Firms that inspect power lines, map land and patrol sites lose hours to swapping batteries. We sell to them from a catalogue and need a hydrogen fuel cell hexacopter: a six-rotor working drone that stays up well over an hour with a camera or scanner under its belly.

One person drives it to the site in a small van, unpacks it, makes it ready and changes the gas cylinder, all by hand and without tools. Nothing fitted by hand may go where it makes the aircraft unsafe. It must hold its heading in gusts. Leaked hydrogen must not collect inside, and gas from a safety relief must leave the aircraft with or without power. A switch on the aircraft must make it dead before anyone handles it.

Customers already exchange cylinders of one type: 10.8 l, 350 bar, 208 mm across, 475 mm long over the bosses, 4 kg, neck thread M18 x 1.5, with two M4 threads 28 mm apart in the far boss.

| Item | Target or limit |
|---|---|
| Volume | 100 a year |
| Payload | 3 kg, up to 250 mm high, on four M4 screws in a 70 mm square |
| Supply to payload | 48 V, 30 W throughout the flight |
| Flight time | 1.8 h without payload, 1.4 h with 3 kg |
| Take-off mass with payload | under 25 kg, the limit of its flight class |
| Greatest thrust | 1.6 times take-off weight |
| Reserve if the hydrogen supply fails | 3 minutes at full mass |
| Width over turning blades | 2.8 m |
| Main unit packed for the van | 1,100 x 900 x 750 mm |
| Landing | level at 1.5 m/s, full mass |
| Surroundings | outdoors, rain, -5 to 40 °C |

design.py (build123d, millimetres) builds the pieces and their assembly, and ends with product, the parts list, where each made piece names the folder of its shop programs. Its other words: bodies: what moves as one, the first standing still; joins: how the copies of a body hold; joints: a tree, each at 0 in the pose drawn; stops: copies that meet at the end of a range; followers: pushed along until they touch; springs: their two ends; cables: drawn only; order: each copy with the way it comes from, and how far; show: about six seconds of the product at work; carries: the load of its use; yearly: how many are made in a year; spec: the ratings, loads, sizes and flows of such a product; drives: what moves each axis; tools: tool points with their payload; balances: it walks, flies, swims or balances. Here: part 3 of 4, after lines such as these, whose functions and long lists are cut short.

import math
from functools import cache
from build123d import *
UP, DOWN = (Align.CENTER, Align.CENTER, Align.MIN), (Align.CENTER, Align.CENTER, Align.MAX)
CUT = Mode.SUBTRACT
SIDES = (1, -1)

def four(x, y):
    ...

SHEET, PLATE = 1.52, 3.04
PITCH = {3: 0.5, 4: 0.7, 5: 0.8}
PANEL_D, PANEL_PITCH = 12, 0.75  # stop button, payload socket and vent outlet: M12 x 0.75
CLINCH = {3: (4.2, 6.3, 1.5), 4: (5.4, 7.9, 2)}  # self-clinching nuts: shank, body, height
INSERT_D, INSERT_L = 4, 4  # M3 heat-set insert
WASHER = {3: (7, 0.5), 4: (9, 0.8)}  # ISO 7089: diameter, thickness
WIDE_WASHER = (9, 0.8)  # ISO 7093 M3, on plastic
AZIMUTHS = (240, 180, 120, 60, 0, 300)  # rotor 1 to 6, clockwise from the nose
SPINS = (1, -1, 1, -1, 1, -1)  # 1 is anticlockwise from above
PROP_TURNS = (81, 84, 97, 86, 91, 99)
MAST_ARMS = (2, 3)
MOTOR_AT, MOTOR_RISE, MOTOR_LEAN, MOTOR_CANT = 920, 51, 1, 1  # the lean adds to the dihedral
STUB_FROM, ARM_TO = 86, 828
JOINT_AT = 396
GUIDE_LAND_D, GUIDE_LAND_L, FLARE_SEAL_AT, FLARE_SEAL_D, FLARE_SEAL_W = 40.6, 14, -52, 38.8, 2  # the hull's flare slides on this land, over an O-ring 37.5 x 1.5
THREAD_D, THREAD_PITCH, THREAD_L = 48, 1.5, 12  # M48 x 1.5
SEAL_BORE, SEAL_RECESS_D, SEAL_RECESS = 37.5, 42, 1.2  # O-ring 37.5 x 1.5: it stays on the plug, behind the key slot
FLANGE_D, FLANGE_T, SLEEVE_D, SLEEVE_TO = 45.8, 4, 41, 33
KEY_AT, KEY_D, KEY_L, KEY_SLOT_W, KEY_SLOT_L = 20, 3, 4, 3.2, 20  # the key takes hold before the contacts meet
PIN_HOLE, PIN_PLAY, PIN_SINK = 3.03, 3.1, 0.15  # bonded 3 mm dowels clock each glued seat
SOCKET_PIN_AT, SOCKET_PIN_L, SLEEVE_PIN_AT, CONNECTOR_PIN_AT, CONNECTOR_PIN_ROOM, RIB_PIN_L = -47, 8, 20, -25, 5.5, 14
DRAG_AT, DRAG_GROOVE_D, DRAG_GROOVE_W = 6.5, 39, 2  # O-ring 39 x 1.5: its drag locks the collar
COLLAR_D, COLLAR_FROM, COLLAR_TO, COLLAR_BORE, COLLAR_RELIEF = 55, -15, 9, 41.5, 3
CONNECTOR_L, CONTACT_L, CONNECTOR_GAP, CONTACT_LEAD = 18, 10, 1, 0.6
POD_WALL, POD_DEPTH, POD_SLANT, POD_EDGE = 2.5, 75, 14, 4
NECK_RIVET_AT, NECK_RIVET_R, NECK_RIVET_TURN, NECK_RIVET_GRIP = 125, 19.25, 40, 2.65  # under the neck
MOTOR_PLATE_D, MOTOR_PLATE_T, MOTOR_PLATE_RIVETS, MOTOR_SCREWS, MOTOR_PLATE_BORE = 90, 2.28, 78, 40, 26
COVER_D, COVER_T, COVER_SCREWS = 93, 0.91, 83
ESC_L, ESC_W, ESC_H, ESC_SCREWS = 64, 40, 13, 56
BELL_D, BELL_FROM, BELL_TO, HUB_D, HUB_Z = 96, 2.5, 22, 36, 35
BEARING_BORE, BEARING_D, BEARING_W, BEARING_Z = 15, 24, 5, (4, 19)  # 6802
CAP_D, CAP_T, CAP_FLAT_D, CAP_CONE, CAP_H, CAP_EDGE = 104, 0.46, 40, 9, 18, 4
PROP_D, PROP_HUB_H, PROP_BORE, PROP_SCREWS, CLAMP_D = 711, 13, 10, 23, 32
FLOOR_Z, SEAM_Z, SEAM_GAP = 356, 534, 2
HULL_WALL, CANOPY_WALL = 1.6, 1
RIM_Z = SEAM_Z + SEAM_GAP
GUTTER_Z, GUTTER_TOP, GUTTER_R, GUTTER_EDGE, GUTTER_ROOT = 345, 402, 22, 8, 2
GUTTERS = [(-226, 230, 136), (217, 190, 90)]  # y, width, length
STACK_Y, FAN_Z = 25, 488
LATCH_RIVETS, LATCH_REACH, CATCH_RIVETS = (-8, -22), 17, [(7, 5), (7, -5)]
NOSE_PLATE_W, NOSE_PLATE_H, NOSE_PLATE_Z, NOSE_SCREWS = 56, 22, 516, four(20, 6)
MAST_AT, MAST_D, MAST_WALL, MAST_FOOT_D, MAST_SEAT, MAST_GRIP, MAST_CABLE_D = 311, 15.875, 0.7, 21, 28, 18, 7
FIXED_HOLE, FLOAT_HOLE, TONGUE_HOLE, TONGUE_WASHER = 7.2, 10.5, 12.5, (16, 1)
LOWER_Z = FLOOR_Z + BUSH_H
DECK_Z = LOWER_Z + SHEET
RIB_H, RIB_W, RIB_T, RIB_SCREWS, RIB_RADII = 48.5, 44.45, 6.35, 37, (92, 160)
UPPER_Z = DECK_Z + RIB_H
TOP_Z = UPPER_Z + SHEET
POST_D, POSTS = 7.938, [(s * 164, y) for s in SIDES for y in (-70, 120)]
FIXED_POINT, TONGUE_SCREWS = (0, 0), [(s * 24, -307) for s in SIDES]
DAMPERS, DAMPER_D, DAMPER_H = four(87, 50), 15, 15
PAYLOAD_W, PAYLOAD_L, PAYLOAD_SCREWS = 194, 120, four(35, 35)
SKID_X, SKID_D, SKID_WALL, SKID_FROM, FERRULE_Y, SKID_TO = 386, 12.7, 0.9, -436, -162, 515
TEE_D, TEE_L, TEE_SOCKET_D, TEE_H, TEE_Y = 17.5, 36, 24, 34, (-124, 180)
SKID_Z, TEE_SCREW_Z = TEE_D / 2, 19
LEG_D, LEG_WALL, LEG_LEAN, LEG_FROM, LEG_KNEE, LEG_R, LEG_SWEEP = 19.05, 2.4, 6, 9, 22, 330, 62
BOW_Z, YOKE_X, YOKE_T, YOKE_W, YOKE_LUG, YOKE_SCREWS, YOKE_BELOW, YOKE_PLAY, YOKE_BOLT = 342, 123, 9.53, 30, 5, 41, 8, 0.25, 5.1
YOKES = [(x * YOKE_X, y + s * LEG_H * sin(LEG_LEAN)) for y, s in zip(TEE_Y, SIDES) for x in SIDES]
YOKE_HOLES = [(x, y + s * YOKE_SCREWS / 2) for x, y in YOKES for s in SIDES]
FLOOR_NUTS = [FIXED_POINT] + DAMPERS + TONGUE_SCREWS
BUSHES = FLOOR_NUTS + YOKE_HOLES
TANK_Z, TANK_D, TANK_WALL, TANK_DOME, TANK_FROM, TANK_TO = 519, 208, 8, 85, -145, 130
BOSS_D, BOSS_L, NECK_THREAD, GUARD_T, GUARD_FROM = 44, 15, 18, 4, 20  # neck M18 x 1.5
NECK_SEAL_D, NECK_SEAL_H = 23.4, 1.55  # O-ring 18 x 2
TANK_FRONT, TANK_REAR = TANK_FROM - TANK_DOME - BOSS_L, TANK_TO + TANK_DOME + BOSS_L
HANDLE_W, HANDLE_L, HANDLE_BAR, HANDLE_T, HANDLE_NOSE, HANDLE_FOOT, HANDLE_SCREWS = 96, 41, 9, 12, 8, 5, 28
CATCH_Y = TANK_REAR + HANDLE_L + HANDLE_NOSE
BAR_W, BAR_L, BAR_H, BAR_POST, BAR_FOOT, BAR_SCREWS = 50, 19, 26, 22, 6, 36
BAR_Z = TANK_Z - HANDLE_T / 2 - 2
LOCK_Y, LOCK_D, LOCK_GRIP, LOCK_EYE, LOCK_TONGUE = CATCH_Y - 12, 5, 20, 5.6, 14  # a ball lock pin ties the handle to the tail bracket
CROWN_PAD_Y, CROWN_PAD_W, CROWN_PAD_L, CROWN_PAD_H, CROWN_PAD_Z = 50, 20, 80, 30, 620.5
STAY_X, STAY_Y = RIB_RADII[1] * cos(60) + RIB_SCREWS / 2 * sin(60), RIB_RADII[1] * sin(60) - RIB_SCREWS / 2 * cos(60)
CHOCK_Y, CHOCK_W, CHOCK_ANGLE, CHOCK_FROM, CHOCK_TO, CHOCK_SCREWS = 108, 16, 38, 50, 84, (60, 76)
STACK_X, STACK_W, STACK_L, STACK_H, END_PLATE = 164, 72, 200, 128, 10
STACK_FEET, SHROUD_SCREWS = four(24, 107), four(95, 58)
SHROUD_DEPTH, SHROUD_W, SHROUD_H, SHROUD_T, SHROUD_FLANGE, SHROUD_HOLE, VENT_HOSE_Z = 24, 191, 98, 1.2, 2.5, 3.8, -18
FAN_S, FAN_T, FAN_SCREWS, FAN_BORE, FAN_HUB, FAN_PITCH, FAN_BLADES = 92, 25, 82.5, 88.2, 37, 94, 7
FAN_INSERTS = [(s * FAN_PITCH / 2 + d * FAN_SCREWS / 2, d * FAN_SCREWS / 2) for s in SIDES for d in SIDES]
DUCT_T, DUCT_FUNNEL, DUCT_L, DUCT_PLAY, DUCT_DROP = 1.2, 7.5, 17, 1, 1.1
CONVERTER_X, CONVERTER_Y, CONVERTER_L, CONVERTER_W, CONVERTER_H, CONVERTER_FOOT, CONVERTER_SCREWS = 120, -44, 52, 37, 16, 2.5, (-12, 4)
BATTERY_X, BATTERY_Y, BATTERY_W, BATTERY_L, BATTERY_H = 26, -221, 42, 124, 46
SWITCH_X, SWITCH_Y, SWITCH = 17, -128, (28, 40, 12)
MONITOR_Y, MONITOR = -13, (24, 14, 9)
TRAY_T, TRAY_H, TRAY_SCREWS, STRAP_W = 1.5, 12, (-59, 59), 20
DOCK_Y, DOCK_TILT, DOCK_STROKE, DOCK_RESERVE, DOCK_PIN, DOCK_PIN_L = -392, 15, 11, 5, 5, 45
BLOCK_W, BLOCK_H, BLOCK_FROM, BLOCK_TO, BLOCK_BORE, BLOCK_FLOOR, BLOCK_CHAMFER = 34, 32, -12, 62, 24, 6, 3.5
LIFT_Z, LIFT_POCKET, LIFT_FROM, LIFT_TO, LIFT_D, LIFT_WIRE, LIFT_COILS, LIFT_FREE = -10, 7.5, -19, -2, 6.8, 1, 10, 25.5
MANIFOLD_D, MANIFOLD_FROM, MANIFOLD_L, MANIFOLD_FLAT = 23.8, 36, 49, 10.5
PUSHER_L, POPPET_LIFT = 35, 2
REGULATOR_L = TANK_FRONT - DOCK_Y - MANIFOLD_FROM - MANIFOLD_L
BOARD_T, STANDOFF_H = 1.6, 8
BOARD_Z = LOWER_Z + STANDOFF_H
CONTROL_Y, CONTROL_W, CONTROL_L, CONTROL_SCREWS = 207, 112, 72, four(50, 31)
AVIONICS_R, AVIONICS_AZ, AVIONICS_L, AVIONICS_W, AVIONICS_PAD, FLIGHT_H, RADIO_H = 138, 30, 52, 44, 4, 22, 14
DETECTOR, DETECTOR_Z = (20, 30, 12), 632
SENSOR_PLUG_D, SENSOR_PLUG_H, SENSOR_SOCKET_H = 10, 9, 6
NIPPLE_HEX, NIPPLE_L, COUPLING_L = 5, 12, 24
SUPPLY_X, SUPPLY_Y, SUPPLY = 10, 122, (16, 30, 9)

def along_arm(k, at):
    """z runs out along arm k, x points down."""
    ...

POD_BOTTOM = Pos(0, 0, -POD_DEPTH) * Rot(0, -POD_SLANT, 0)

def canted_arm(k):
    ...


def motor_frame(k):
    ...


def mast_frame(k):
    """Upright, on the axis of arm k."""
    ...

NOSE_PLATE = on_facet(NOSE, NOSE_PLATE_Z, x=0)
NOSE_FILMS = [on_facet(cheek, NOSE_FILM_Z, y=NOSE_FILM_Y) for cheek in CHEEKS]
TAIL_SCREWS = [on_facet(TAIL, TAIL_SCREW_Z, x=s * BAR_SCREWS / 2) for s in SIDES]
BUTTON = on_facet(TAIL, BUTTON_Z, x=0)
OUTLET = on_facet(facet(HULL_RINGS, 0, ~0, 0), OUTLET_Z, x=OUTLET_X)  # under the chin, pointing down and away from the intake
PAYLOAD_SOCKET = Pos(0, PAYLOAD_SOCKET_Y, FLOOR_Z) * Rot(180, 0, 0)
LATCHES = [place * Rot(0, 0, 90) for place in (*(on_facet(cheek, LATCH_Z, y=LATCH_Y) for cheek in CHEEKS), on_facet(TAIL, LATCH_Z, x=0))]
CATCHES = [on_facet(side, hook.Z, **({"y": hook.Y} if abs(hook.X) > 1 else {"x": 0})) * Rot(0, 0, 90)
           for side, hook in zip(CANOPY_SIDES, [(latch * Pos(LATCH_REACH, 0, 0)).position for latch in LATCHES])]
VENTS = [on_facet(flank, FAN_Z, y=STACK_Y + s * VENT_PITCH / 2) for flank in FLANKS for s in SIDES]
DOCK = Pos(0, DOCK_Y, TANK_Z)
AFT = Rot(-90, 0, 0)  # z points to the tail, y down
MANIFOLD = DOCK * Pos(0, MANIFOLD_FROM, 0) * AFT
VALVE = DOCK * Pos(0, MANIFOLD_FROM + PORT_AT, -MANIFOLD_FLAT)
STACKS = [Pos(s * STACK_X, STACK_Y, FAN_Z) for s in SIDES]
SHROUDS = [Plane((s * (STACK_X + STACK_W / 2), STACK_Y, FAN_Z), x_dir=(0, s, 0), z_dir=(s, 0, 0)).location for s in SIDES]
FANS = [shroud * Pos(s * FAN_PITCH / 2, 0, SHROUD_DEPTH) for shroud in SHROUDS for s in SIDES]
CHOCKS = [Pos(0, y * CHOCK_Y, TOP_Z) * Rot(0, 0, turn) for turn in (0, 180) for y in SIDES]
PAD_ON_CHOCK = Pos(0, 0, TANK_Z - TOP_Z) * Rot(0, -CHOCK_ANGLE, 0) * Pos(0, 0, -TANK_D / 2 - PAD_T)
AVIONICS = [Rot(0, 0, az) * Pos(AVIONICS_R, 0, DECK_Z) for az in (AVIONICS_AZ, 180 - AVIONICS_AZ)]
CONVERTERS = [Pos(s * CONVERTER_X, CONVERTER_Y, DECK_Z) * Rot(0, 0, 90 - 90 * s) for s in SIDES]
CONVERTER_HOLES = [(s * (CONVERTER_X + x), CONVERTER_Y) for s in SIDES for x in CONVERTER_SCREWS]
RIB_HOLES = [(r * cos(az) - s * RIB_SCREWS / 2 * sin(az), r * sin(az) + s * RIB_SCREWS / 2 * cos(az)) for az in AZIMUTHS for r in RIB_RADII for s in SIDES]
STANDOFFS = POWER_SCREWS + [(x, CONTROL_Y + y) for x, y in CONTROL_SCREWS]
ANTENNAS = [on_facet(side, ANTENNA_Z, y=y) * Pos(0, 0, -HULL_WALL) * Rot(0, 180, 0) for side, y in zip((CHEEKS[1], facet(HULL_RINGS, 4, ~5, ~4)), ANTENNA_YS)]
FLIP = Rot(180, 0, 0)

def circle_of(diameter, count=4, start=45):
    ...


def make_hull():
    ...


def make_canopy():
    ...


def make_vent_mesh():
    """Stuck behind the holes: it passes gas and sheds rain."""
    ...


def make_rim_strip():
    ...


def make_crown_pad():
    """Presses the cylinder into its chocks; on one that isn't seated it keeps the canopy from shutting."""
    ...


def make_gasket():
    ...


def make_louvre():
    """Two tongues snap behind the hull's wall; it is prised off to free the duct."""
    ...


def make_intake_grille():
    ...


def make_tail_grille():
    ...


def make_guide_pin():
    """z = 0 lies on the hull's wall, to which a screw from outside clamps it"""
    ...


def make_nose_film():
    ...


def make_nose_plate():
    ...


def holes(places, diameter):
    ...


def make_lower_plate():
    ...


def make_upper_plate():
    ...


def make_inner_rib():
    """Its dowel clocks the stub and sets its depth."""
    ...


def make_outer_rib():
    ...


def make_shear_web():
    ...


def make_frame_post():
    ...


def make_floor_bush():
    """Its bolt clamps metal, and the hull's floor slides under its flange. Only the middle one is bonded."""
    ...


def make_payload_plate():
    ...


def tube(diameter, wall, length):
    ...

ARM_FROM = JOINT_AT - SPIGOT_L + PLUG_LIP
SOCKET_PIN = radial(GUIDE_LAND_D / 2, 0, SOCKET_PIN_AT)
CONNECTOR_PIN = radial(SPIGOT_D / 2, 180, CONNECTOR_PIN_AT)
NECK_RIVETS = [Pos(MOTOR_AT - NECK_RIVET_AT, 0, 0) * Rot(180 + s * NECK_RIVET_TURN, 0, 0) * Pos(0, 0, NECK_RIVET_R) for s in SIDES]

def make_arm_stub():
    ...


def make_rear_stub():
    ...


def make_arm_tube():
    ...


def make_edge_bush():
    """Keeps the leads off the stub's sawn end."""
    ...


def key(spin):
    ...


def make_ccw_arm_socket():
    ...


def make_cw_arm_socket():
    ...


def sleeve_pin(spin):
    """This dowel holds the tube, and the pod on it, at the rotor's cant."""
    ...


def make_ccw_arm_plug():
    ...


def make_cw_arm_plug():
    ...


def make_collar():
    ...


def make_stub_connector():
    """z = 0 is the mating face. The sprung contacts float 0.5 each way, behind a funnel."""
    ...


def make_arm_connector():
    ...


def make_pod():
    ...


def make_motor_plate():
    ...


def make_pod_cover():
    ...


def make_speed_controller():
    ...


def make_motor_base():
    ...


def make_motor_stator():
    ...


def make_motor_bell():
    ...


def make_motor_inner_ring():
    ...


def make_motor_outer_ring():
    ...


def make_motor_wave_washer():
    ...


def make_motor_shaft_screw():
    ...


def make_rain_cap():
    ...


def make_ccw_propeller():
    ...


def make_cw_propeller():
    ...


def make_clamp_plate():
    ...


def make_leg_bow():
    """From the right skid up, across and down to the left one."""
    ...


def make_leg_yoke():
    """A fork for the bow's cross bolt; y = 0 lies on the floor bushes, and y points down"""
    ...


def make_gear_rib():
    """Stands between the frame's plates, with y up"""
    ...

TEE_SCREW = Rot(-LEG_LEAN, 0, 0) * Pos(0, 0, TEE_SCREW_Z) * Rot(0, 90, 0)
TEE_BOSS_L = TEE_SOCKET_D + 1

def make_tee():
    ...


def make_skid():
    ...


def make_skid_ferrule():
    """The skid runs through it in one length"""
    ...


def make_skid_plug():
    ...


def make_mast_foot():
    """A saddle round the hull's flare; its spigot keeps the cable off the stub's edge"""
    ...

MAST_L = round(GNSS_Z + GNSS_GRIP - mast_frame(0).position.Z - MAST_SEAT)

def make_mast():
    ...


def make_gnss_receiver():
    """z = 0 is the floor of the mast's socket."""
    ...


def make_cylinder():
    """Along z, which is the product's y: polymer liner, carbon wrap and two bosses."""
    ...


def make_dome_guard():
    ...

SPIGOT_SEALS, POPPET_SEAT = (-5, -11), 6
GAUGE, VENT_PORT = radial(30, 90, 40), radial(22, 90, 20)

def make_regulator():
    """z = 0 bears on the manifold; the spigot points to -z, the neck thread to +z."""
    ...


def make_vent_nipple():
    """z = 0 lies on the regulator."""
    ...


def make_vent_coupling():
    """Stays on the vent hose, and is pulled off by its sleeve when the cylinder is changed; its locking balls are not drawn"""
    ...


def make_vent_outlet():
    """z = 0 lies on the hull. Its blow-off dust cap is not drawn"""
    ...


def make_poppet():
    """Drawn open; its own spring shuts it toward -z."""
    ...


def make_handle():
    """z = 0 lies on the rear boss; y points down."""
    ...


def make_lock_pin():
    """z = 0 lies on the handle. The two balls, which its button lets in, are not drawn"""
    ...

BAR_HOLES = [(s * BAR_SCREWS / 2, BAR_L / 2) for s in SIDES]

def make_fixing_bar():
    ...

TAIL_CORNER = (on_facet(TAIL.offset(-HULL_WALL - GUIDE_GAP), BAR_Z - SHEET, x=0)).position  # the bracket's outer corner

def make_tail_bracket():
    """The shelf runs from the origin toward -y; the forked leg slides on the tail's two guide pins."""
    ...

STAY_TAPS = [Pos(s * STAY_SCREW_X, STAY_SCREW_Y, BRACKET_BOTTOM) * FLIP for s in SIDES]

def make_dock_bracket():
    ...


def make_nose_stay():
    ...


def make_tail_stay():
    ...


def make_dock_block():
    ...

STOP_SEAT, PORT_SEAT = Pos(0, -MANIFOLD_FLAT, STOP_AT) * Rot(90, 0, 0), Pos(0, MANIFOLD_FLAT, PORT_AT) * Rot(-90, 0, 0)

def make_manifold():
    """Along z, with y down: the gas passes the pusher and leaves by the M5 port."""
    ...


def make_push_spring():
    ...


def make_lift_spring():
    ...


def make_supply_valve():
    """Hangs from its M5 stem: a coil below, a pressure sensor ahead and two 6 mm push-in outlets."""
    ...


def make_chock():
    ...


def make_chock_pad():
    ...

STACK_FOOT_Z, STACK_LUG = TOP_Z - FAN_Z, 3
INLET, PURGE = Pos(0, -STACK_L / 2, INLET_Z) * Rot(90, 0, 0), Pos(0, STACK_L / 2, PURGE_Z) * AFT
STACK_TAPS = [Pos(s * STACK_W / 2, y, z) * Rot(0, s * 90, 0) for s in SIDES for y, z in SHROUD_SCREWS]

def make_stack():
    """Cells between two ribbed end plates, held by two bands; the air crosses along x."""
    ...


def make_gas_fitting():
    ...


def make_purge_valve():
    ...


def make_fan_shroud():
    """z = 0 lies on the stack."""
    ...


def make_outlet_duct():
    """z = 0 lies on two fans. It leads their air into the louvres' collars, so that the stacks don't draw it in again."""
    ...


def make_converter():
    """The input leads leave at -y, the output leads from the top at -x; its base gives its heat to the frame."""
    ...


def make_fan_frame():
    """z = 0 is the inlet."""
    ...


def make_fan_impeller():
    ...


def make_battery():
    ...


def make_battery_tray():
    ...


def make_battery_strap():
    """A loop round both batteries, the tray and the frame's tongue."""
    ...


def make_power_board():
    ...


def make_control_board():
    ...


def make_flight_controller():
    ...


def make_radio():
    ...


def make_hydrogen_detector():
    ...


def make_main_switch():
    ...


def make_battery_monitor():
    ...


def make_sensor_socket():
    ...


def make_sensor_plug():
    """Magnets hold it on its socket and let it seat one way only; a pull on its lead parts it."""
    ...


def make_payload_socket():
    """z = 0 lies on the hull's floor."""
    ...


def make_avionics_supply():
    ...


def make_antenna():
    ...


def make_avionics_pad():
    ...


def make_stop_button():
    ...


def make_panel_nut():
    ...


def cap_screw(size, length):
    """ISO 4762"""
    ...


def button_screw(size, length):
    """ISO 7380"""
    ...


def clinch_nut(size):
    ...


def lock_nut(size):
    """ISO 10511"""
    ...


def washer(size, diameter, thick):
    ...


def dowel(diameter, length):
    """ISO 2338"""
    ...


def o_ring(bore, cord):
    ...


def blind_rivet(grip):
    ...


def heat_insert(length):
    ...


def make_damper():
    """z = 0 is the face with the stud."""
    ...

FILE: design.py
# Toggle latch 50 x 18: the base lies on z = 0, the lever's pivot stands over x = 0, the bail reaches toward +x
LATCH_W, LATCH_T, LATCH_PIVOT, LATCH_BAIL_AT, LATCH_WIRE, LATCH_LEVER_W, LATCH_TAIL = 18, 1, 6.2, (-5, 4.6), 2, 12, -31


def make_latch_base():
    wide, ear = LATCH_LEVER_W - 2 * LATCH_T - 0.3, 3.5
    with BuildPart() as base:
        with Locations((-11.75, 0)):
            Box(30.5, wide, LATCH_T, align=UP)
        with BuildSketch(Plane.XZ):
            with Locations((0, LATCH_PIVOT)):
                Circle(ear)
                Rectangle(2 * ear, LATCH_PIVOT, align=(Align.CENTER, Align.MAX))
        extrude(amount=wide / 2, both=True)
        with Locations((0, 0, LATCH_T)):
            Box(3 * ear, wide - 2 * LATCH_T, 20, align=UP, mode=CUT)
        with Locations(*[(x, 0) for x in LATCH_RIVETS]):
            Cylinder(1.6, 2 * LATCH_T, mode=CUT)
        with Locations((0, 0, LATCH_PIVOT)):
            Cylinder(1.25, LATCH_LEVER_W + 1.4, rotation=(90, 0, 0))
    return base.part


def make_latch_lever():
    top = LATCH_PIVOT + 4.8
    with BuildPart() as lever:
        with BuildSketch(Plane.XZ):
            with Locations((0, LATCH_PIVOT)):
                Circle(4.8)
            Polygon((0, top), (LATCH_TAIL + 5, top), (LATCH_TAIL, top + 2), (LATCH_TAIL, top + 1), (LATCH_TAIL + 5, top - 2), (-6, 2.2), (0, 1.4), align=None)
        extrude(amount=LATCH_LEVER_W / 2, both=True)
        with Locations((0, 0, top - LATCH_T)):
            Box(80, LATCH_LEVER_W - 2 * LATCH_T, 20, align=DOWN, mode=CUT)
        with Locations((10, 0, top)):
            Box(20, LATCH_LEVER_W - 2 * LATCH_T, 4, mode=CUT)
        for (x, z), diameter in (((0, LATCH_PIVOT), 2.6), (LATCH_BAIL_AT, LATCH_WIRE + 0.1)):
            with Locations((x, 0, z)):
                Cylinder(diameter / 2, LATCH_W, rotation=(90, 0, 0), mode=CUT)
    return lever.part


def make_latch_bail():
    (back, z), y, front = LATCH_BAIL_AT, (LATCH_W - LATCH_WIRE) / 2, LATCH_REACH + LATCH_WIRE / 2
    with BuildPart() as bail:
        with BuildLine():
            path = FilletPolyline((back - 1, -y, z), (front, -y, z), (front, y, z), (back - 1, y, z), radius=2.6)
        with BuildSketch(Plane((back - 1, -y, z), z_dir=(1, 0, 0))):
            Circle(LATCH_WIRE / 2)
        sweep(path=path)
        with Locations(*[(back, s * (y - 1.5), z) for s in SIDES]):
            Cylinder(LATCH_WIRE / 2 - 0.02, 3, rotation=(90, 0, 0))
    return bail.part


def make_catch_plate():
    """The bail bears on the hook at x = 0."""
    with BuildPart() as plate:
        with BuildSketch():
            with Locations((5.68, 0)):
                RectangleRounded(10.96, LATCH_W, 1.5)
            holes(CATCH_RIVETS, 3.2)
        extrude(amount=LATCH_T)
        with BuildSketch(Plane.XZ):
            with BuildLine():
                FilletPolyline((2, 0), (-1, 0), (-1, 3), radius=1)
                FilletPolyline((-1, 3), (-1, 9.1), (2, 9.1), radius=2.95)
                FilletPolyline((2, 8.1), (0, 8.1), (0, 1), radius=1.95)
                Polyline((0, 1), (2, 1), (2, 0))
                Line((2, 9.1), (2, 8.1))
            make_face()
        extrude(amount=4.75, both=True)
    return plate.part


def make_standoff():
    return tube(CLINCH[3][0], (CLINCH[3][0] - 3) / 2, STANDOFF_H)


# ======== Where the copies stand

ARMS = range(6)
FRONT_ARMS = [k for k in ARMS if k not in MAST_ARMS]
CCW_ARMS, CW_ARMS = ([k for k in ARMS if SPINS[k] == spin] for spin in SIDES)
JOINTS = [along_arm(k, JOINT_AT) for k in ARMS]
MOTORS = [motor_frame(k) for k in ARMS]
COVERS = [motor * POD_BOTTOM * Pos(0, 0, -COVER_T) for motor in MOTORS]
PROPS = [motor * Pos(0, 0, HUB_Z + CAP_T) * Rot(0, 0, turn) for motor, turn in zip(MOTORS, PROP_TURNS)]
CAPS = [prop * Pos(0, 0, -CAP_T) * FLIP for prop in PROPS]
RIBS = [[Rot(0, 0, az) * Pos(radius, 0, DECK_Z) for az in AZIMUTHS] for radius in RIB_RADII]
WEBS = [Rot(0, 0, az) * Pos(sum(RIB_RADII) / 2, s * RIB_W / 2, DECK_Z + RIB_H / 2) * Rot(-s * 90, 0, 0) for az in AZIMUTHS for s in SIDES]
TEES = [Pos(x * SKID_X, y, SKID_Z) * Rot(0, 0, turn) for y, turn in zip(TEE_Y, (0, 180)) for x in SIDES]  # front right, front left, rear right, rear left
BOWS = [Pos(0, y, SKID_Z) * Rot(0, 0, turn) * Rot(-LEG_LEAN, 0, 0) for y, turn in zip(TEE_Y, (0, 180))]
SKID_ENDS = [Pos(s * SKID_X, y, SKID_Z) * turn for y, turn in ((SKID_FROM, AFT.inverse()), (SKID_TO, AFT)) for s in SIDES]
TANK = Pos(0, 0, TANK_Z) * AFT
HANDLE = TANK * Pos(0, 0, TANK_REAR)
REGULATOR = MANIFOLD * Pos(0, 0, MANIFOLD_L)
BAR = Pos(0, CATCH_Y, BAR_Z)
TRAY = Pos(0, BATTERY_Y, DECK_Z)
BATTERIES = [TRAY * Pos(s * BATTERY_X, 0, TRAY_T) for s in SIDES]
CROWN_PAD = Pos(0, CROWN_PAD_Y, CROWN_PAD_Z + CROWN_PAD_H / 2)
DETECTOR_AT = Pos(0, CROWN_PAD_Y + (CROWN_PAD_L + DETECTOR[1]) / 2, DETECTOR_Z)
LOCK_PIN = Pos(0, LOCK_Y, TANK_Z + HANDLE_T / 2)
LEG_YOKES = [Pos(x, y, FLOOR_Z) * Rot(0, 0, 90) * Rot(-90, 0, 0) * Pos(0, 0, -YOKE_T / 2) for x, y in YOKES]
GEAR_RIBS = [Pos(x, y, DECK_Z) * Rot(0, 0, 90) * Rot(90, 0, 0) * Pos(0, 0, -RIB_T / 2) for x, y in YOKES]
YOKE_BOLTS = [Pos(x, y, BOW_Z) * (AFT if y < 0 else AFT.inverse()) for x, y in YOKES]  # z points to the middle
GUIDES = [place * Pos(0, 0, -HULL_WALL) * FLIP for place in [NOSE_PLATE * Pos(*p) for p in NOSE_SCREWS] + TAIL_SCREWS]
NIPPLE = REGULATOR * VENT_PORT
DETECTOR_SOCKET, GAUGE_SOCKET = STACKS[1] * Pos(0, (STACK_L - END_PLATE) / 2, STACK_H / 2), REGULATOR * GAUGE
DETECTOR_PLUG, GAUGE_PLUG = (socket * Pos(0, 0, SENSOR_SOCKET_H) for socket in (DETECTOR_SOCKET, GAUGE_SOCKET))
TEE_SCREWS = [tee * TEE_SCREW * (Rot() if n in (0, 3) else FLIP) for n, tee in enumerate(TEES)]  # z points outward
SWITCHES, SUPPLIES = ([Pos(s * x, y, DECK_Z) for s in SIDES] for x, y in ((SWITCH_X, SWITCH_Y), (SUPPLY_X, SUPPLY_Y)))
MONITORS = [switch * Pos(0, MONITOR_Y, SWITCH[2]) for switch in SWITCHES]
STAY_FEET = four(STAY_X, STAY_Y)
UPPER_SCREWS = [p for p in RIB_HOLES if min(math.dist(p, foot) for foot in STAY_FEET) > 1] + POSTS + YOKE_HOLES
PAYLOAD_Z = FLOOR_Z - DAMPER_H - SHEET


def spread(frames, points, z=0):
    return [frame * Pos(x, y, z) for frame in frames for x, y in points]


def level(points, z, turn=Rot()):
    return [Pos(x, y, z) * turn for x, y in points]


def flipped(places):
    return [place * FLIP for place in places]


def sunk(places):
    return [place * Pos(0, 0, -PIN_SINK) * FLIP for place in places]


if __name__ == "__main__":
    button_m3 = {length: button_screw(3, length) for length in (6, 8, 10)}
    cap_m3 = {length: cap_screw(3, length) for length in (5, 16, 25, 30, PUSHER_L)}
    cap_m4 = {length: cap_screw(4, length) for length in (8, 12)}
    button_m4 = {length: button_screw(4, length) for length in (5, 8, 10, 20)}
    nut_m3, nut_m4, insert = clinch_nut(3), clinch_nut(4), heat_insert(INSERT_L)

    washer_m3, washer_m4, wide_washer = washer(3, *WASHER[3]), washer(4, *WASHER[4]), washer(3, *WIDE_WASHER)
    each = lambda piece, places: [place * piece for place in places]
    assembly = Compound(children=[
        Pos() * make_hull(),  # Hull-1
        Pos() * make_canopy(),  # Canopy-1
        Pos(0, 0, SEAM_Z) * make_gasket(),  # Gasket-1
        Pos(0, 0, RIM_Z) * make_rim_strip(),  # Rim strip-1
        Pos() * make_vent_mesh(),  # Vent mesh-1
        CROWN_PAD * make_crown_pad(),  # Crown pad-1
        *each(make_louvre(), VENTS),  # Louvre
        *each(make_nose_film(), NOSE_FILMS),  # Nose film
        Pos(0, GUTTERS[0][0], GUTTER_Z) * FLIP * make_intake_grille(),  # Intake grille-1
        Pos(0, GUTTERS[1][0], GUTTER_Z) * FLIP * make_tail_grille(),  # Tail grille-1
        *each(make_latch_base(), LATCHES),  # Latch base
        *each(make_latch_lever(), LATCHES),  # Latch lever
        *each(make_latch_bail(), LATCHES),  # Latch bail
        *each(make_catch_plate(), CATCHES),  # Catch plate
        *each(wide_washer, flipped(spread(LATCHES, [(x, 0) for x in LATCH_RIVETS], -HULL_WALL))),  # Latch washer
        *each(blind_rivet(LATCH_T + HULL_WALL + WIDE_WASHER[1]), spread(LATCHES, [(x, 0) for x in LATCH_RIVETS], LATCH_T)),  # Latch rivet
        *each(washer_m3, flipped(spread(CATCHES, CATCH_RIVETS, -CANOPY_WALL))),  # Catch washer
        *each(blind_rivet(LATCH_T + CANOPY_WALL + WASHER[3][1]), spread(CATCHES, CATCH_RIVETS, LATCH_T)),  # Catch rivet

        *each(make_floor_bush(), level(BUSHES, FLOOR_Z)),  # Floor bush
        Pos(0, 0, LOWER_Z) * make_lower_plate(),  # Lower plate-1
        *each(nut_m4, level(FLOOR_NUTS, DECK_Z)),  # Floor nut
        *each(washer(4, *TONGUE_WASHER), level(TONGUE_SCREWS, FLOOR_Z, FLIP)),  # Tongue washer
        *each(button_m4[10], level(TONGUE_SCREWS, FLOOR_Z - TONGUE_WASHER[1], FLIP)),  # Tongue screw with thread lock
        Pos(*FIXED_POINT, FLOOR_Z) * FLIP * button_m4[10],  # Middle screw with thread lock-1
        *each(nut_m3, level(CONVERTER_HOLES, LOWER_Z, FLIP)),  # Converter nut
        *each(nut_m3, level([(0, BATTERY_Y + y) for y in TRAY_SCREWS], LOWER_Z, FLIP)),  # Tray nut
        *each(make_standoff(), level(STANDOFFS, LOWER_Z)),  # Standoff
        *each(make_inner_rib(), RIBS[0]),  # Inner rib
        *each(make_outer_rib(), RIBS[1]),  # Outer rib
        *each(make_shear_web(), WEBS),  # Shear web
        *each(make_frame_post(), level(POSTS, DECK_Z)),  # Frame post
        *each(make_gear_rib(), GEAR_RIBS),  # Gear rib
        *each(button_m3[8], level(RIB_HOLES + POSTS, LOWER_Z, FLIP)),  # Lower screw with thread lock
        Pos(0, 0, UPPER_Z) * make_upper_plate(),  # Upper plate-1
        *each(button_m3[8], level(UPPER_SCREWS, TOP_Z)),  # Upper screw with thread lock
        *each(nut_m4, flipped(spread(STACKS, STACK_FEET, UPPER_Z - FAN_Z))),  # Stack nut
        *each(make_chock(), CHOCKS),  # Chock
        *each(make_chock_pad(), [chock * PAD_ON_CHOCK for chock in CHOCKS]),  # Chock pad
        *each(insert, flipped(spread(CHOCKS, [(x, 0) for x in CHOCK_SCREWS]))),  # Chock insert
        *each(button_m3[6], flipped(spread(CHOCKS, [(x, 0) for x in CHOCK_SCREWS], -SHEET))),  # Chock screw with thread lock

        *each(make_leg_yoke(), LEG_YOKES),  # Leg yoke
        *each(button_m4[20], level(YOKE_HOLES, FLOOR_Z - YOKE_LUG, FLIP)),  # Yoke screw with thread lock
        *each(make_leg_bow(), BOWS),  # Leg bow
        *each(cap_screw(5, 40), spread(YOKE_BOLTS, [(0, 0)], YOKE_W / 2)),  # Yoke bolt
        *each(lock_nut(5), flipped(spread(YOKE_BOLTS, [(0, 0)], -YOKE_W / 2))),  # Yoke nut
        *each(make_tee(), TEES),  # Tee
        *each(cap_m3[30], spread(TEE_SCREWS, [(0, 0)], TEE_BOSS_L / 2)),  # Tee screw
        *each(lock_nut(3), flipped(spread(TEE_SCREWS, [(0, 0)], -TEE_BOSS_L / 2))),  # Tee nut
        *each(make_skid(), level([(s * SKID_X, SKID_FROM) for s in SIDES], SKID_Z, AFT)),  # Skid
        *each(make_skid_ferrule(), level([(s * SKID_X, FERRULE_Y) for s in SIDES], SKID_Z, AFT)),  # Skid ferrule
        *each(make_skid_plug(), SKID_ENDS),  # Skid plug
        *each(make_damper(), level(DAMPERS, FLOOR_Z)),  # Damper
        Pos(0, 0, PAYLOAD_Z) * make_payload_plate(),  # Payload plate-1
        *each(nut_m4, level(PAYLOAD_SCREWS, PAYLOAD_Z + SHEET)),  # Payload nut
        *each(button_m4[5], level(DAMPERS, PAYLOAD_Z, FLIP)),  # Damper screw with thread lock
        PAYLOAD_SOCKET * make_payload_socket(),  # Payload socket-1

        *each(make_arm_stub(), [along_arm(k, STUB_FROM) for k in FRONT_ARMS]),  # Arm stub
        *each(make_rear_stub(), [along_arm(k, STUB_FROM) for k in MAST_ARMS]),  # Rear stub
        *each(make_edge_bush(), [along_arm(k, STUB_FROM) for k in ARMS]),  # Edge bush
        *each(dowel(KEY_D, RIB_PIN_L), sunk([rib * Pos(0, 0, RIB_H) for rib in RIBS[0]])),  # Rib pin
        *each(make_ccw_arm_socket(), [JOINTS[k] for k in CCW_ARMS]),  # CCW arm socket
        *each(make_cw_arm_socket(), [JOINTS[k] for k in CW_ARMS]),  # CW arm socket
        *each(o_ring(SEAL_BORE, 1.5), spread(JOINTS, [(0, 0)], -SEAL_RECESS / 2)),  # Socket seal
        *each(o_ring(FLARE_SEAL_D, 1.5), spread(JOINTS, [(0, 0)], FLARE_SEAL_AT)),  # Flare seal
        *each(dowel(KEY_D, KEY_L), [joint * key(spin) * FLIP for joint, spin in zip(JOINTS, SPINS)]),  # Key pin
        *each(dowel(KEY_D, SOCKET_PIN_L), sunk([joint * SOCKET_PIN for joint in JOINTS])),  # Socket pin
        *each(make_stub_connector(), [along_arm(k, ARM_FROM - CONNECTOR_GAP) for k in ARMS]),  # Stub connector
        *each(make_arm_connector(), [along_arm(k, ARM_FROM) for k in ARMS]),  # Arm connector
        *each(make_ccw_arm_plug(), [JOINTS[k] for k in CCW_ARMS]),  # CCW arm plug
        *each(make_cw_arm_plug(), [JOINTS[k] for k in CW_ARMS]),  # CW arm plug
        *each(dowel(KEY_D, KEY_L), sunk([joint * pin for joint, spin in zip(JOINTS, SPINS) for pin in (sleeve_pin(spin), CONNECTOR_PIN)])),  # Plug pin
        *each(o_ring(DRAG_GROOVE_D, 1.5), spread(JOINTS, [(0, 0)], DRAG_AT)),  # Collar ring
        *each(make_collar(), JOINTS),  # Collar
        *each(make_arm_tube(), [along_arm(k, ARM_FROM) * Rot(0, 0, SPINS[k] * MOTOR_CANT) for k in ARMS]),  # Arm tube
        *each(blind_rivet(NECK_RIVET_GRIP), [canted_arm(k) * place for k in ARMS for place in NECK_RIVETS]),  # Neck rivet
        *each(make_pod(), MOTORS),  # Pod
        *each(heat_insert(3), flipped(spread(COVERS, circle_of(COVER_SCREWS), COVER_T))),  # Cover insert
        *each(make_motor_plate(), spread(MOTORS, [(0, 0)], -MOTOR_PLATE_T)),  # Motor plate
        *each(wide_washer, flipped(spread(MOTORS, circle_of(MOTOR_PLATE_RIVETS), -MOTOR_PLATE_T - POD_WALL))),  # Plate washer
        *each(blind_rivet(MOTOR_PLATE_T + POD_WALL + WIDE_WASHER[1]), spread(MOTORS, circle_of(MOTOR_PLATE_RIVETS))),  # Plate rivet
        *each(cap_m4[8], flipped(spread(MOTORS, circle_of(MOTOR_SCREWS), -MOTOR_PLATE_T))),  # Motor screw with thread lock
        *each(make_pod_cover(), COVERS),  # Pod cover
        *each(button_m3[6], flipped(spread(COVERS, circle_of(COVER_SCREWS)))),  # Cover screw with thread lock
        *each(make_speed_controller(), spread(COVERS, [(0, 0)], COVER_T)),  # Speed controller
        *each(button_m3[6], flipped(spread(COVERS, circle_of(ESC_SCREWS, 2, 0)))),  # Controller screw with thread lock
        *each(make_motor_base(), MOTORS),  # Motor base
        *each(make_motor_stator(), MOTORS),  # Motor stator
        *each(make_motor_outer_ring(), [motor * Pos(0, 0, z) for motor in MOTORS for z in BEARING_Z]),  # Motor bearing outer ring
        *each(make_motor_inner_ring(), [motor * Pos(0, 0, z) for motor in MOTORS for z in BEARING_Z]),  # Motor bearing inner ring
        *each(make_motor_bell(), spread(PROPS, [(0, 0)], -HUB_Z - CAP_T)),  # Motor rotor
        *each(make_motor_wave_washer(), spread(MOTORS, [(0, 0)], BEARING_Z[0] - 0.5)),  # Motor wave washer
        *each(make_motor_shaft_screw(), spread(MOTORS, [(0, 0)], BEARING_Z[0] - 0.5)),  # Motor shaft screw
        *each(make_rain_cap(), CAPS),  # Rain cap
        *each(make_ccw_propeller(), [PROPS[k] for k in CCW_ARMS]),  # CCW propeller
        *each(make_cw_propeller(), [PROPS[k] for k in CW_ARMS]),  # CW propeller
        *each(make_clamp_plate(), spread(PROPS, [(0, 0)], PROP_HUB_H)),  # Clamp plate
        *each(cap_m3[25], spread(PROPS, circle_of(PROP_SCREWS), PROP_HUB_H + PLATE)),  # Hub screw with thread lock

        *each(make_mast_foot(), [mast_frame(k) for k in MAST_ARMS]),  # Mast foot
        *each(make_mast(), [mast_frame(k) * Pos(0, 0, MAST_SEAT) for k in MAST_ARMS]),  # Mast
        *each(make_gnss_receiver(), [Pos(mast_frame(k).position) * Pos(0, 0, MAST_SEAT + MAST_L) for k in MAST_ARMS]),  # GNSS receiver
        Pos(0, 0, BOARD_Z) * make_power_board(),  # Power board-1
        Pos(0, CONTROL_Y, BOARD_Z) * make_control_board(),  # Control board-1
        *each(button_m3[6], level(STANDOFFS, BOARD_Z + BOARD_T)),  # Board screw with thread lock
        *each(make_converter(), CONVERTERS),  # Converter
        *each(button_m3[6], level(CONVERTER_HOLES, DECK_Z + CONVERTER_FOOT)),  # Converter screw with thread lock
        *each(make_avionics_pad(), AVIONICS),  # Avionics pad
        AVIONICS[0] * Pos(0, 0, AVIONICS_PAD) * make_flight_controller(),  # Flight controller-1
        AVIONICS[1] * Pos(0, 0, AVIONICS_PAD) * make_radio(),  # Radio-1
        *each(make_antenna(), ANTENNAS),  # Antenna
        *each(make_avionics_supply(), SUPPLIES),  # Avionics supply
        *each(make_main_switch(), SWITCHES),  # Main switch
        *each(make_battery_monitor(), MONITORS),  # Battery monitor
        DETECTOR_AT * make_hydrogen_detector(),  # Hydrogen detector-1
        *each(make_sensor_socket(), [DETECTOR_SOCKET, GAUGE_SOCKET]),  # Sensor socket
        *each(make_sensor_plug(), [DETECTOR_PLUG, GAUGE_PLUG]),  # Sensor plug
        BUTTON * make_stop_button(),  # Stop button-1
        OUTLET * make_vent_outlet(),  # Vent outlet-1
        *each(make_panel_nut(), spread([BUTTON, OUTLET, PAYLOAD_SOCKET], [(0, 0)], -HULL_WALL)),  # Panel nut
        TRAY * make_battery_tray(),  # Battery tray-1
        *each(button_m3[6], spread([TRAY], [(0, y) for y in TRAY_SCREWS], TRAY_T)),  # Tray screw with thread lock
        *each(make_battery(), BATTERIES),  # Battery
        TRAY * Pos(0, 0, -SHEET) * make_battery_strap(),  # Battery strap-1

        *each(make_stack(), STACKS),  # Stack
        *each(button_m4[8], spread(STACKS, STACK_FEET, STACK_FOOT_Z + STACK_LUG)),  # Stack screw with thread lock
        *each(make_gas_fitting(), [stack * INLET for stack in STACKS]),  # Gas fitting
        *each(make_purge_valve(), [stack * PURGE for stack in STACKS]),  # Purge valve
        *each(make_fan_shroud(), SHROUDS),  # Fan shroud
        *each(button_m3[8], spread(SHROUDS, SHROUD_SCREWS, SHROUD_FLANGE)),  # Shroud screw with thread lock
        *each(insert, spread(SHROUDS, FAN_INSERTS, SHROUD_DEPTH)),  # Fan insert
        *each(make_fan_frame(), FANS),  # Fan frame
        *each(make_fan_impeller(), FANS),  # Fan rotor
        *each(make_outlet_duct(), spread(SHROUDS, [(0, 0)], SHROUD_DEPTH + FAN_T)),  # Outlet duct
        *each(cap_m3[30], spread(SHROUDS, FAN_INSERTS, SHROUD_DEPTH + FAN_T + DUCT_T)),  # Fan screw with thread lock

        NOSE_PLATE * make_nose_plate(),  # Nose plate-1
        *each(button_m3[10], spread([NOSE_PLATE], NOSE_SCREWS, SHEET)),  # Nose screw with thread lock
        *each(make_guide_pin(), GUIDES),  # Guide pin
        DOCK * make_dock_bracket(),  # Dock bracket-1
        Pos(0, -STAY_Y, TOP_Z) * Rot(0, 0, 180) * make_nose_stay(),  # Nose stay-1
        Pos(0, STAY_Y, TOP_Z) * make_tail_stay(),  # Tail stay-1
        *each(button_m3[8], [DOCK * tap * Pos(0, 0, SHEET) for tap in STAY_TAPS] + level(STAY_FEET, TOP_Z + SHEET)),  # Stay screw with thread lock
        DOCK * Rot(0, 90, 0) * Pos(0, 0, -DOCK_PIN_L / 2) * dowel(DOCK_PIN, DOCK_PIN_L),  # Dock pin-1
        DOCK * make_dock_block(),  # Dock block-1
        DOCK * Pos(0, LIFT_FROM, LIFT_Z) * AFT * make_lift_spring(),  # Lift spring-1
        DOCK * Pos(0, BLOCK_FLOOR, 0) * AFT * make_push_spring(),  # Push spring-1
        MANIFOLD * make_manifold(),  # Manifold-1
        MANIFOLD * FLIP * cap_m3[PUSHER_L],  # Pusher-1
        MANIFOLD * STOP_SEAT * cap_m3[5],  # Stop screw with thread lock-1
        VALVE * make_supply_valve(),  # Supply valve-1
        TANK * make_cylinder(),  # Cylinder-1
        *each(make_dome_guard(), [TANK * Pos(0, 0, TANK_FROM) * FLIP, TANK * Pos(0, 0, TANK_TO)]),  # Dome guard
        REGULATOR * make_regulator(),  # Regulator-1
        REGULATOR * make_poppet(),  # Poppet-1
        NIPPLE * make_vent_nipple(),  # Vent nipple-1
        NIPPLE * Pos(0, 0, NIPPLE_HEX) * make_vent_coupling(),  # Vent coupling-1
        *each(o_ring(9, 1.5), [REGULATOR * Pos(0, 0, z) for z in SPIGOT_SEALS]),  # Spigot seal
        TANK * Pos(0, 0, TANK_FRONT + NECK_SEAL_H / 2) * o_ring(NECK_THREAD, 2),  # Neck seal-1
        HANDLE * make_handle(),  # Handle-1
        *each(washer_m4, spread([HANDLE], [(0, s * HANDLE_SCREWS / 2) for s in SIDES], HANDLE_FOOT)),  # Handle washer
        *each(cap_m4[12], spread([HANDLE], [(0, s * HANDLE_SCREWS / 2) for s in SIDES], HANDLE_FOOT + WASHER[4][1])),  # Handle screw with thread lock
        Pos(TAIL_CORNER) * make_tail_bracket(),  # Tail bracket-1
        *each(nut_m3, flipped(spread([BAR], BAR_HOLES, -SHEET - PLATE))),  # Tail nut
        *each(wide_washer, TAIL_SCREWS),  # Tail washer
        *each(button_m3[8], spread(TAIL_SCREWS, [(0, 0)], WIDE_WASHER[1])),  # Tail screw with thread lock
        BAR * make_fixing_bar(),  # Fixing bar-1
        *each(cap_m3[16], spread([BAR], BAR_HOLES, BAR_FOOT)),  # Bar screw with thread lock
        LOCK_PIN * make_lock_pin(),  # Lock pin-1
    ])


# ======== The product

def copies(name, count, first=1):
    return [f"{name}-{n}" for n in range(first, first + count)]


def share(name, k, count=1):
    """The copies of a piece that belong to the k-th of several like units."""
    return copies(name, count, k * count + 1)


def one(name, k):
    return f"{name}-{k + 1}"


def by_arm(*kinds):
    """The copy on each arm, where several kinds share the six."""
    return {k: one(name, n) for name, arms in kinds for n, k in enumerate(arms)}


def xyz(vector):
    return [round(v, 4) for v in Vector(vector)]


def point(place, *offset):
    return xyz((place * Pos(*offset or (0, 0, 0))).position)


def way(place, *heading):
    return xyz((place * Pos(*heading or (0, 0, 1))).position - place.position)


def made(name, material, finish, **more):
    return {name: {"folder": name.lower().replace(" ", "_"), "material": material, "finish": finish, **more}}


def bought(name, what, material=None, finish=None, grams=None, **more):
    facts = {"bought": what, "material": material, "finish": finish, "grams": grams, **more}
    return {name: {key: value for key, value in facts.items() if value is not None}}


def thread(male, d, place, length, pitch=None):
    """A thread that runs from a place along its -z."""
    return {"male": male, "d": d, "pitch": pitch or PITCH[d], "from": point(place), "to": point(place, 0, 0, -length)}


def screws(what, *names, finish="blackened steel"):
    return {name: {"bought": what, "finish": finish} for name in names}


def put(names, heading, travel, **more):
    return {"put": [names] if isinstance(names, str) else names, "from": list(heading), "travel": travel, **more}


def group(name, *steps):
    first, *rest = steps
    return {"group": name, "steps": [{"put": [first] if isinstance(first, str) else first}, *rest]}


def joined(how, names, others):
    """Each of the copies with its partner, or all with one."""
    return [[name, other, how] for name, other in zip(names, [others] * len(names) if isinstance(others, str) else others)]


def repeated(names, times):
    return [name for name in names for _ in range(times)]


ABOVE, BELOW, AHEAD, BEHIND, RIGHT, LEFT = (0, 0, 1), (0, 0, -1), (0, -1, 0), (0, 1, 0), (1, 0, 0), (-1, 0, 0)
STUB = by_arm(("Arm stub", FRONT_ARMS), ("Rear stub", MAST_ARMS))
POD = by_arm(("Pod", ARMS))
PROP = by_arm(("CCW propeller", CCW_ARMS), ("CW propeller", CW_ARMS))
SOCKET, PLUG = (by_arm((f"CCW arm {part}", CCW_ARMS), (f"CW arm {part}", CW_ARMS)) for part in ("socket", "plug"))
LOCK = " with thread lock"
BAR_ALLOY, TUBE_ALLOY, GEAR_ALLOY, SHEET_ALLOY = "aluminium 6061-T6", "aluminium 6061-T6", "aluminium 7075-T6", "aluminium 5052-H32"
BLACK, ANODISED, NYLON = "black paint", "black anodised", "black plastic"
MOTOR = "brushless outrunner motor 8510, 100 KV, 36N42P, 48 V, 1200 W, two 6802 bearings"
FAN = "axial fan with brushless motor, 92 x 92 x 25, 48 V, 20 W, 7000 rpm, 215 m3/h, 240 Pa"
LATCH = "toggle latch 50 x 18, wire bail, zinc steel, 300 N"
PENNY = "large or penny washer ISO7093 M3, 9 x 0.8, zinc steel"
COUPLING_UNIT = "quick coupling DN 6, unvalved, self-locking, stainless, 35 bar, nipple M10 x 1, socket crimped on a braided PTFE hose"
TANK_UNIT = "hydrogen cylinder type 4, 10.8 l, 350 bar, with dome guards"
SOCKET_THREAD = [thread(True, THREAD_D, Pos(), THREAD_L - 2, THREAD_PITCH)]
REGULATOR_UNIT = "hydrogen regulator 350 to 0.8 bar, M18 x 1.5, with hand valve, spring poppet, filling port, 400 bar transducer, and 1.5 bar relief valve and heat relief device on one vent port"

PIECES = (

    made("Hull", "PA6", BLACK) | made("Canopy", "PC", BLACK) | made("Gasket", "foam", "black foam")
    | made("Louvre", "PA12", "white plastic") | made("Intake grille", "PA12", NYLON) | made("Tail grille", "PA12", NYLON) | made("Nose plate", SHEET_ALLOY, "#d41414 paint")
    | made("Lower plate", BAR_ALLOY, ANODISED) | made("Upper plate", BAR_ALLOY, ANODISED) | made("Shear web", SHEET_ALLOY, "aluminium")
    | made("Inner rib", BAR_ALLOY, "aluminium") | made("Outer rib", BAR_ALLOY, "aluminium") | made("Frame post", BAR_ALLOY, "aluminium")
    | made("Floor bush", BAR_ALLOY, "aluminium") | made("Payload plate", SHEET_ALLOY, ANODISED) | made("Chock", "PA12", NYLON) | made("Chock pad", "felt", "grey felt")
    | made("Leg bow", GEAR_ALLOY, ANODISED) | made("Leg yoke", GEAR_ALLOY, ANODISED) | made("Gear rib", BAR_ALLOY, "aluminium") | made("Tee", "PA12", NYLON)
    | made("Skid", GEAR_ALLOY, ANODISED) | made("Skid ferrule", BAR_ALLOY, "aluminium")
    | made("Arm stub", TUBE_ALLOY, ANODISED) | made("Rear stub", TUBE_ALLOY, ANODISED) | made("Arm tube", TUBE_ALLOY, ANODISED)
    | made("CCW arm socket", BAR_ALLOY, ANODISED, threads=SOCKET_THREAD) | made("CW arm socket", BAR_ALLOY, ANODISED, threads=SOCKET_THREAD)
    | made("CCW arm plug", BAR_ALLOY, ANODISED) | made("CW arm plug", BAR_ALLOY, ANODISED)
    | made("Collar", BAR_ALLOY, ANODISED, threads=[thread(False, THREAD_D, Pos(0, 0, FLANGE_T - COLLAR_RELIEF), FLANGE_T - COLLAR_RELIEF - COLLAR_FROM, THREAD_PITCH)])
    | made("Pod", "PA6", BLACK)
    | made("Motor plate", SHEET_ALLOY, ANODISED) | made("Pod cover", SHEET_ALLOY, ANODISED)
    | made("Rain cap", "aluminium 3003-H14", ANODISED) | made("Clamp plate", SHEET_ALLOY, ANODISED)
    | made("Mast foot", "PA12", NYLON) | made("Mast", TUBE_ALLOY, ANODISED)
    | made("Power board", "FR4", "green") | made("Control board", "FR4", "green") | made("Avionics pad", "foam", "grey foam")
    | made("Battery tray", "PA12", NYLON) | made("Fan shroud", "PA12", NYLON) | made("Outlet duct", "PA12", NYLON) | made("Handle", "PA12", NYLON)
    | made("Dock bracket", BAR_ALLOY, "aluminium") | made("Dock block", "acetal (POM)", NYLON) | made("Manifold", BAR_ALLOY, "aluminium")
    | made("Lift spring", "stainless steel 304", "stainless steel") | made("Push spring", "stainless steel 304", "stainless steel")
    | made("Tail bracket", SHEET_ALLOY, "aluminium") | made("Fixing bar", BAR_ALLOY, "aluminium")
    | made("Nose stay", SHEET_ALLOY, "aluminium") | made("Tail stay", SHEET_ALLOY, "aluminium") | made("Guide pin", "stainless steel 303", "stainless steel")
    | made("Rim strip", "rubber EPDM", "black rubber") | made("Crown pad", "foam", "black foam")

    | bought("Motor base", MOTOR, "aluminium", ANODISED, 62, threads=[thread(False, 4, Pos(x, y, 0) * FLIP, 6) for x, y in circle_of(MOTOR_SCREWS)])
    | bought("Motor stator", MOTOR, "electrical steel and copper", "copper", 165)
    | bought("Motor rotor", MOTOR, "aluminium, steel and magnets", ANODISED, 118, threads=[thread(False, 3, Pos(x, y, HUB_Z), 10) for x, y in circle_of(PROP_SCREWS)])
    | bought("Motor bearing outer ring", MOTOR, "bearing steel", "steel", 4.5) | bought("Motor bearing inner ring", MOTOR, "bearing steel", "steel", 2.5)
    | bought("Motor wave washer", MOTOR, "spring steel", "blackened steel", 0.3) | bought("Motor shaft screw", MOTOR, "aluminium", "aluminium", 3)
    | bought("CCW propeller", "carbon propeller 28 x 9.2, anticlockwise", "carbon fibre", NYLON, 85)
    | bought("CW propeller", "carbon propeller 28 x 9.2, clockwise", "carbon fibre", NYLON, 85)
    | bought("Speed controller", "brushless speed controller 12S, 40 A, sensorless, potted, finned case", "aluminium", ANODISED, 62,
             threads=[thread(False, 3, Pos(x, y, 0) * FLIP, 6) for x, y in circle_of(ESC_SCREWS, 2, 0)])
    | bought("Stub connector", "round socket insert, 2 x 40 A and 2 signal contacts, floating, with a clocking hole", "PBT and gilt copper", NYLON, 14)
    | bought("Arm connector", "round pin insert, 2 x 40 A and 2 signal contacts, with a clocking hole", "PBT and gilt copper", NYLON, 14)
    | bought("Socket seal", f"ORING {SEAL_BORE}x1.5", "rubber NBR") | bought("Collar ring", "ORING 39x1.5", "rubber NBR") | bought("Spigot seal", "ORING 9x1.5", "rubber FKM")
    | bought("Key pin", f"ISO2338 {KEY_D}x{KEY_L}") | bought("Dock pin", f"ISO2338 {DOCK_PIN}x{DOCK_PIN_L}")
    | bought("Plug pin", f"ISO2338 {KEY_D}x{KEY_L}") | bought("Socket pin", f"ISO2338 {KEY_D}x{SOCKET_PIN_L}") | bought("Rib pin", f"ISO2338 {KEY_D}x{RIB_PIN_L}")
    | bought("Neck seal", "ORING 18x2", "rubber FKM") | bought("Flare seal", f"ORING {SEAL_BORE}x1.5", "rubber NBR")
    | bought("Tee nut", "ISO10511 M3", finish="blackened steel") | bought("Yoke nut", "ISO10511 M5", finish="blackened steel")
    | bought("Lock pin", f"ball lock pin {LOCK_D} x {LOCK_GRIP}, stainless, with push button", "stainless steel", "stainless steel", 12)
    | bought("Edge bush", "rubber edge bush for a 33 mm bore", "rubber EPDM", "black rubber", 0.9)
    | bought("Vent mesh", "water-repellent vent mesh 86 x 42, self-adhesive rim", "polyester fabric", "black fabric", 0.5, flexible=True)
    | bought("Main switch", "solid-state main switch 60 V, 80 A, with precharge and a remote loop, XT60 leads, on thermal tape", "aluminium", ANODISED, 24)
    | bought("Battery monitor", "battery monitor 60 V, 80 A, with shunt, cell and thermistor inputs and CAN, XT60 through plug, self-adhesive", "plastic", "grey plastic", 10)
    | bought("Payload socket", "sealed push-pull panel socket 12 mm, 8 poles, 60 V, 3 A, keyed", "brass and PBT", "nickel", 9, threads=[thread(True, PANEL_D, Pos(), 10, PANEL_PITCH)])
    | bought("Sensor socket", "breakaway socket in a steel shell, 3 poles, 10000 matings, self-adhesive", "mild steel", "zinc steel", 2)
    | bought("Sensor plug", "magnet breakaway plug, 3 poles, 10000 matings", "neodymium magnet", "nickel", 2)
    | bought("Vent nipple", COUPLING_UNIT, "stainless steel", "stainless steel", 8, threads=[thread(True, 10, Pos(), 7, 1)])
    | bought("Vent coupling", COUPLING_UNIT, "stainless steel", "stainless steel", 18)
    | bought("Vent outlet", "bulkhead hose fitting DN 6, stainless, with blow-off dust cap", "stainless steel", "stainless steel", 13, threads=[thread(True, PANEL_D, Pos(), 8, PANEL_PITCH)])
    | bought("Avionics supply", "step-down converter 60 V in, 5 V 3 A out, potted, self-adhesive", "plastic", "grey plastic", 10)
    | bought("Antenna", "self-adhesive dipole antenna, 1.7 to 2.7 GHz, with coaxial lead", "plastic", NYLON, 2)
    | bought("Nose film", "self-adhesive film, red, 130 x 70 x 0.3", "plastic", "red plastic", 3.8)
    | bought("Pusher", f"self-sealing cap screw M3 x {PUSHER_L}, stainless, with an O-ring in its head and thread lock", "stainless steel", "stainless steel", 2.4, threads=[thread(True, 3, Pos(), PUSHER_L)])
    | bought("Cylinder", TANK_UNIT, "carbon wrap on a polymer liner", "dark grey plastic", 3930,
             threads=[thread(False, NECK_THREAD, Pos(0, 0, TANK_FRONT + NECK_SEAL_H) * FLIP, BOSS_L + TANK_WALL - NECK_SEAL_H, 1.5)] + [thread(False, 4, Pos(0, s * HANDLE_SCREWS / 2, TANK_REAR), 10) for s in SIDES])
    | bought("Dome guard", TANK_UNIT, "EPP foam", "black foam", 30)
    | bought("Regulator", REGULATOR_UNIT, "aluminium and stainless steel", "aluminium", 300, threads=[thread(True, NECK_THREAD, Pos(0, 0, REGULATOR_L) * FLIP, 18, 1.5), thread(False, 10, VENT_PORT, 8, 1)])
    | bought("Poppet", REGULATOR_UNIT, "stainless steel", "stainless steel", 3)
    | bought("Supply valve", "hydrogen solenoid valve 12 V 3 W, normally shut, swivel M5 inlet, two 6 mm push-in outlets, with pressure sensor", "stainless steel", "stainless steel", 85,
             threads=[thread(True, 5, FLIP, 5)])
    | bought("Stack", "air-cooled PEM fuel cell stack 48 V, 1400 W, with thermistor, fused voltage tap and XT60 socket", "stainless steel plates", "stainless steel", 1700,
             threads=[thread(False, 5, port, 8) for port in (INLET, PURGE)] + [thread(False, 3, place, 8) for place in STACK_TAPS])
    | bought("Converter", "buck-boost converter, 36 to 80 V in, input limited to 29 A, 50 V out, 98%, with enable input and remote loop, finned case on thermal paste", "aluminium", ANODISED, 70)
    | bought("Gas fitting", "push-in pneumatic fitting M5, 6 mm tube, straight, 10 bar", "brass", "nickel", 11, threads=[thread(True, 5, Pos(), 4)])
    | bought("Purge valve", "hydrogen purge solenoid valve 12 V 2 W, normally shut, M5", "stainless steel", "stainless steel", 24, threads=[thread(True, 5, Pos(), 5)])
    | bought("Fan frame", FAN, "pbt, glass-filled", NYLON, 49.9) | bought("Fan rotor", FAN, "pbt, glass-filled, on a steel ring magnet", "dark grey plastic", 34.4)
    | bought("Battery", "lithium polymer battery 12S, 44.4 V, 1.8 Ah, 35 C, with protection, charge limiter, soft start, fuse, and a plug for cell taps and thermistor", "lithium polymer cells", "blue plastic", 530)
    | bought("Battery strap", "hook and loop strap 20 x 350", "webbing", "black fabric", 8, flexible=True)
    | bought("Flight controller", "flight controller 5 V 2 W, with two supply inputs, CAN, damped inertial sensors, ported barometer and compass", "aluminium and plastic", "orange plastic", 65)
    | bought("Radio", "telemetry and cellular radio 5 V 3 W", "plastic", "dark grey plastic", 40)
    | bought("GNSS receiver", "GNSS receiver and compass 5 V 0.5 W", "plastic", NYLON, 45)
    | bought("Hydrogen detector", "hydrogen leak detector 5 V 0.2 W, self-adhesive", "plastic", "grey plastic", 8)
    | bought("Stop button", "sealed latching push button 12 mm, two poles, normally shut, 2 A", "stainless steel", "stainless steel", 8, threads=[thread(True, PANEL_D, Pos(), 10, PANEL_PITCH)])
    | bought("Panel nut", "panel nut M12 x 0.75", "brass", "nickel", 1.5, threads=[thread(False, PANEL_D, Pos(), 2.5, PANEL_PITCH)])
    | bought("Latch base", LATCH, "zinc steel", "blackened steel", 3.6) | bought("Latch lever", LATCH, "zinc steel", "blackened steel", 4.9)
    | bought("Latch bail", LATCH, "zinc steel", "blackened steel", 1.8)
    | bought("Catch plate", "catch plate for toggle latch 50, 18 wide, zinc steel, 400 N", "zinc steel", "blackened steel", 2)
    | bought("Latch rivet", "blind rivet 3 x 6, dome, aluminium, grip 1.5 to 3.5", "aluminium", ANODISED, 0.3, set=True)
    | bought("Catch rivet", "blind rivet 3 x 6, dome, aluminium, grip 1.5 to 3.5", "aluminium", ANODISED, 0.3, set=True)
    | bought("Neck rivet", "blind rivet 3 x 6, dome, aluminium, grip 1.5 to 3.5", "aluminium", ANODISED, 0.3, set=True)
    | bought("Plate rivet", "blind rivet 3 x 10, dome, aluminium, grip 5 to 7", "aluminium", "aluminium", 0.4, set=True)
    | bought("Damper", "chloroprene vibration damper 15 x 15 for hanging loads, M4 stud and M4 hole", "chloroprene rubber on steel plates", "black rubber", 7.6,
             threads=[thread(True, 4, FLIP, 10), thread(False, 4, Pos(0, 0, -DAMPER_H) * FLIP, 4)])
    | bought("Skid plug", "rubber end plug for tube dia. 12.7 x 0.9", "rubber EPDM", "black rubber", 0.9)
    | {name: {"bought": "CLINCH M4"} for name in ("Floor nut", "Stack nut", "Payload nut")}
    | {name: {"bought": "CLINCH M3"} for name in ("Tray nut", "Converter nut", "Tail nut")}
    | {name: {"bought": "INSERT M3x4"} for name in ("Chock insert", "Fan insert")} | bought("Cover insert", "INSERT M3x3")
    | bought("Standoff", "STANDOFF M3x8") | bought("Catch washer", "ISO7089 M3") | bought("Handle washer", "ISO7089 M4")
    | bought("Latch washer", PENNY, "mild steel", "zinc steel", 0.35) | bought("Tail washer", PENNY, "mild steel", "zinc steel", 0.35) | bought("Plate washer", PENNY, "mild steel", "zinc steel", 0.35)
    | bought("Tongue washer", "penny washer M4, 16 x 1, zinc steel", "mild steel", "zinc steel", 1.5)
    | screws("ISO7380 M3x6", *(name + " screw" + LOCK for name in ("Chock", "Cover", "Controller", "Board", "Converter", "Tray")))
    | screws("ISO7380 M3x8", *(name + " screw" + LOCK for name in ("Lower", "Upper", "Shroud", "Tail", "Stay")))
    | screws("ISO7380 M3x10", "Nose screw" + LOCK) | screws("ISO7380 M4x5", "Damper screw" + LOCK) | screws("ISO7380 M4x8", "Stack screw" + LOCK) | screws("ISO7380 M4x10", "Tongue screw" + LOCK, "Middle screw" + LOCK)
    | screws("ISO4762 M3x5", "Stop screw" + LOCK) | screws("ISO4762 M3x16", "Bar screw" + LOCK) | screws("ISO4762 M3x25", "Hub screw" + LOCK) | screws("ISO4762 M3x30", "Fan screw" + LOCK, "Tee screw")
    | screws("ISO4762 M4x8", "Motor screw" + LOCK) | screws("ISO4762 M4x12", "Handle screw" + LOCK) | screws("ISO7380 M4x20", "Yoke screw" + LOCK) | screws("ISO4762 M5x40", "Yoke bolt"))
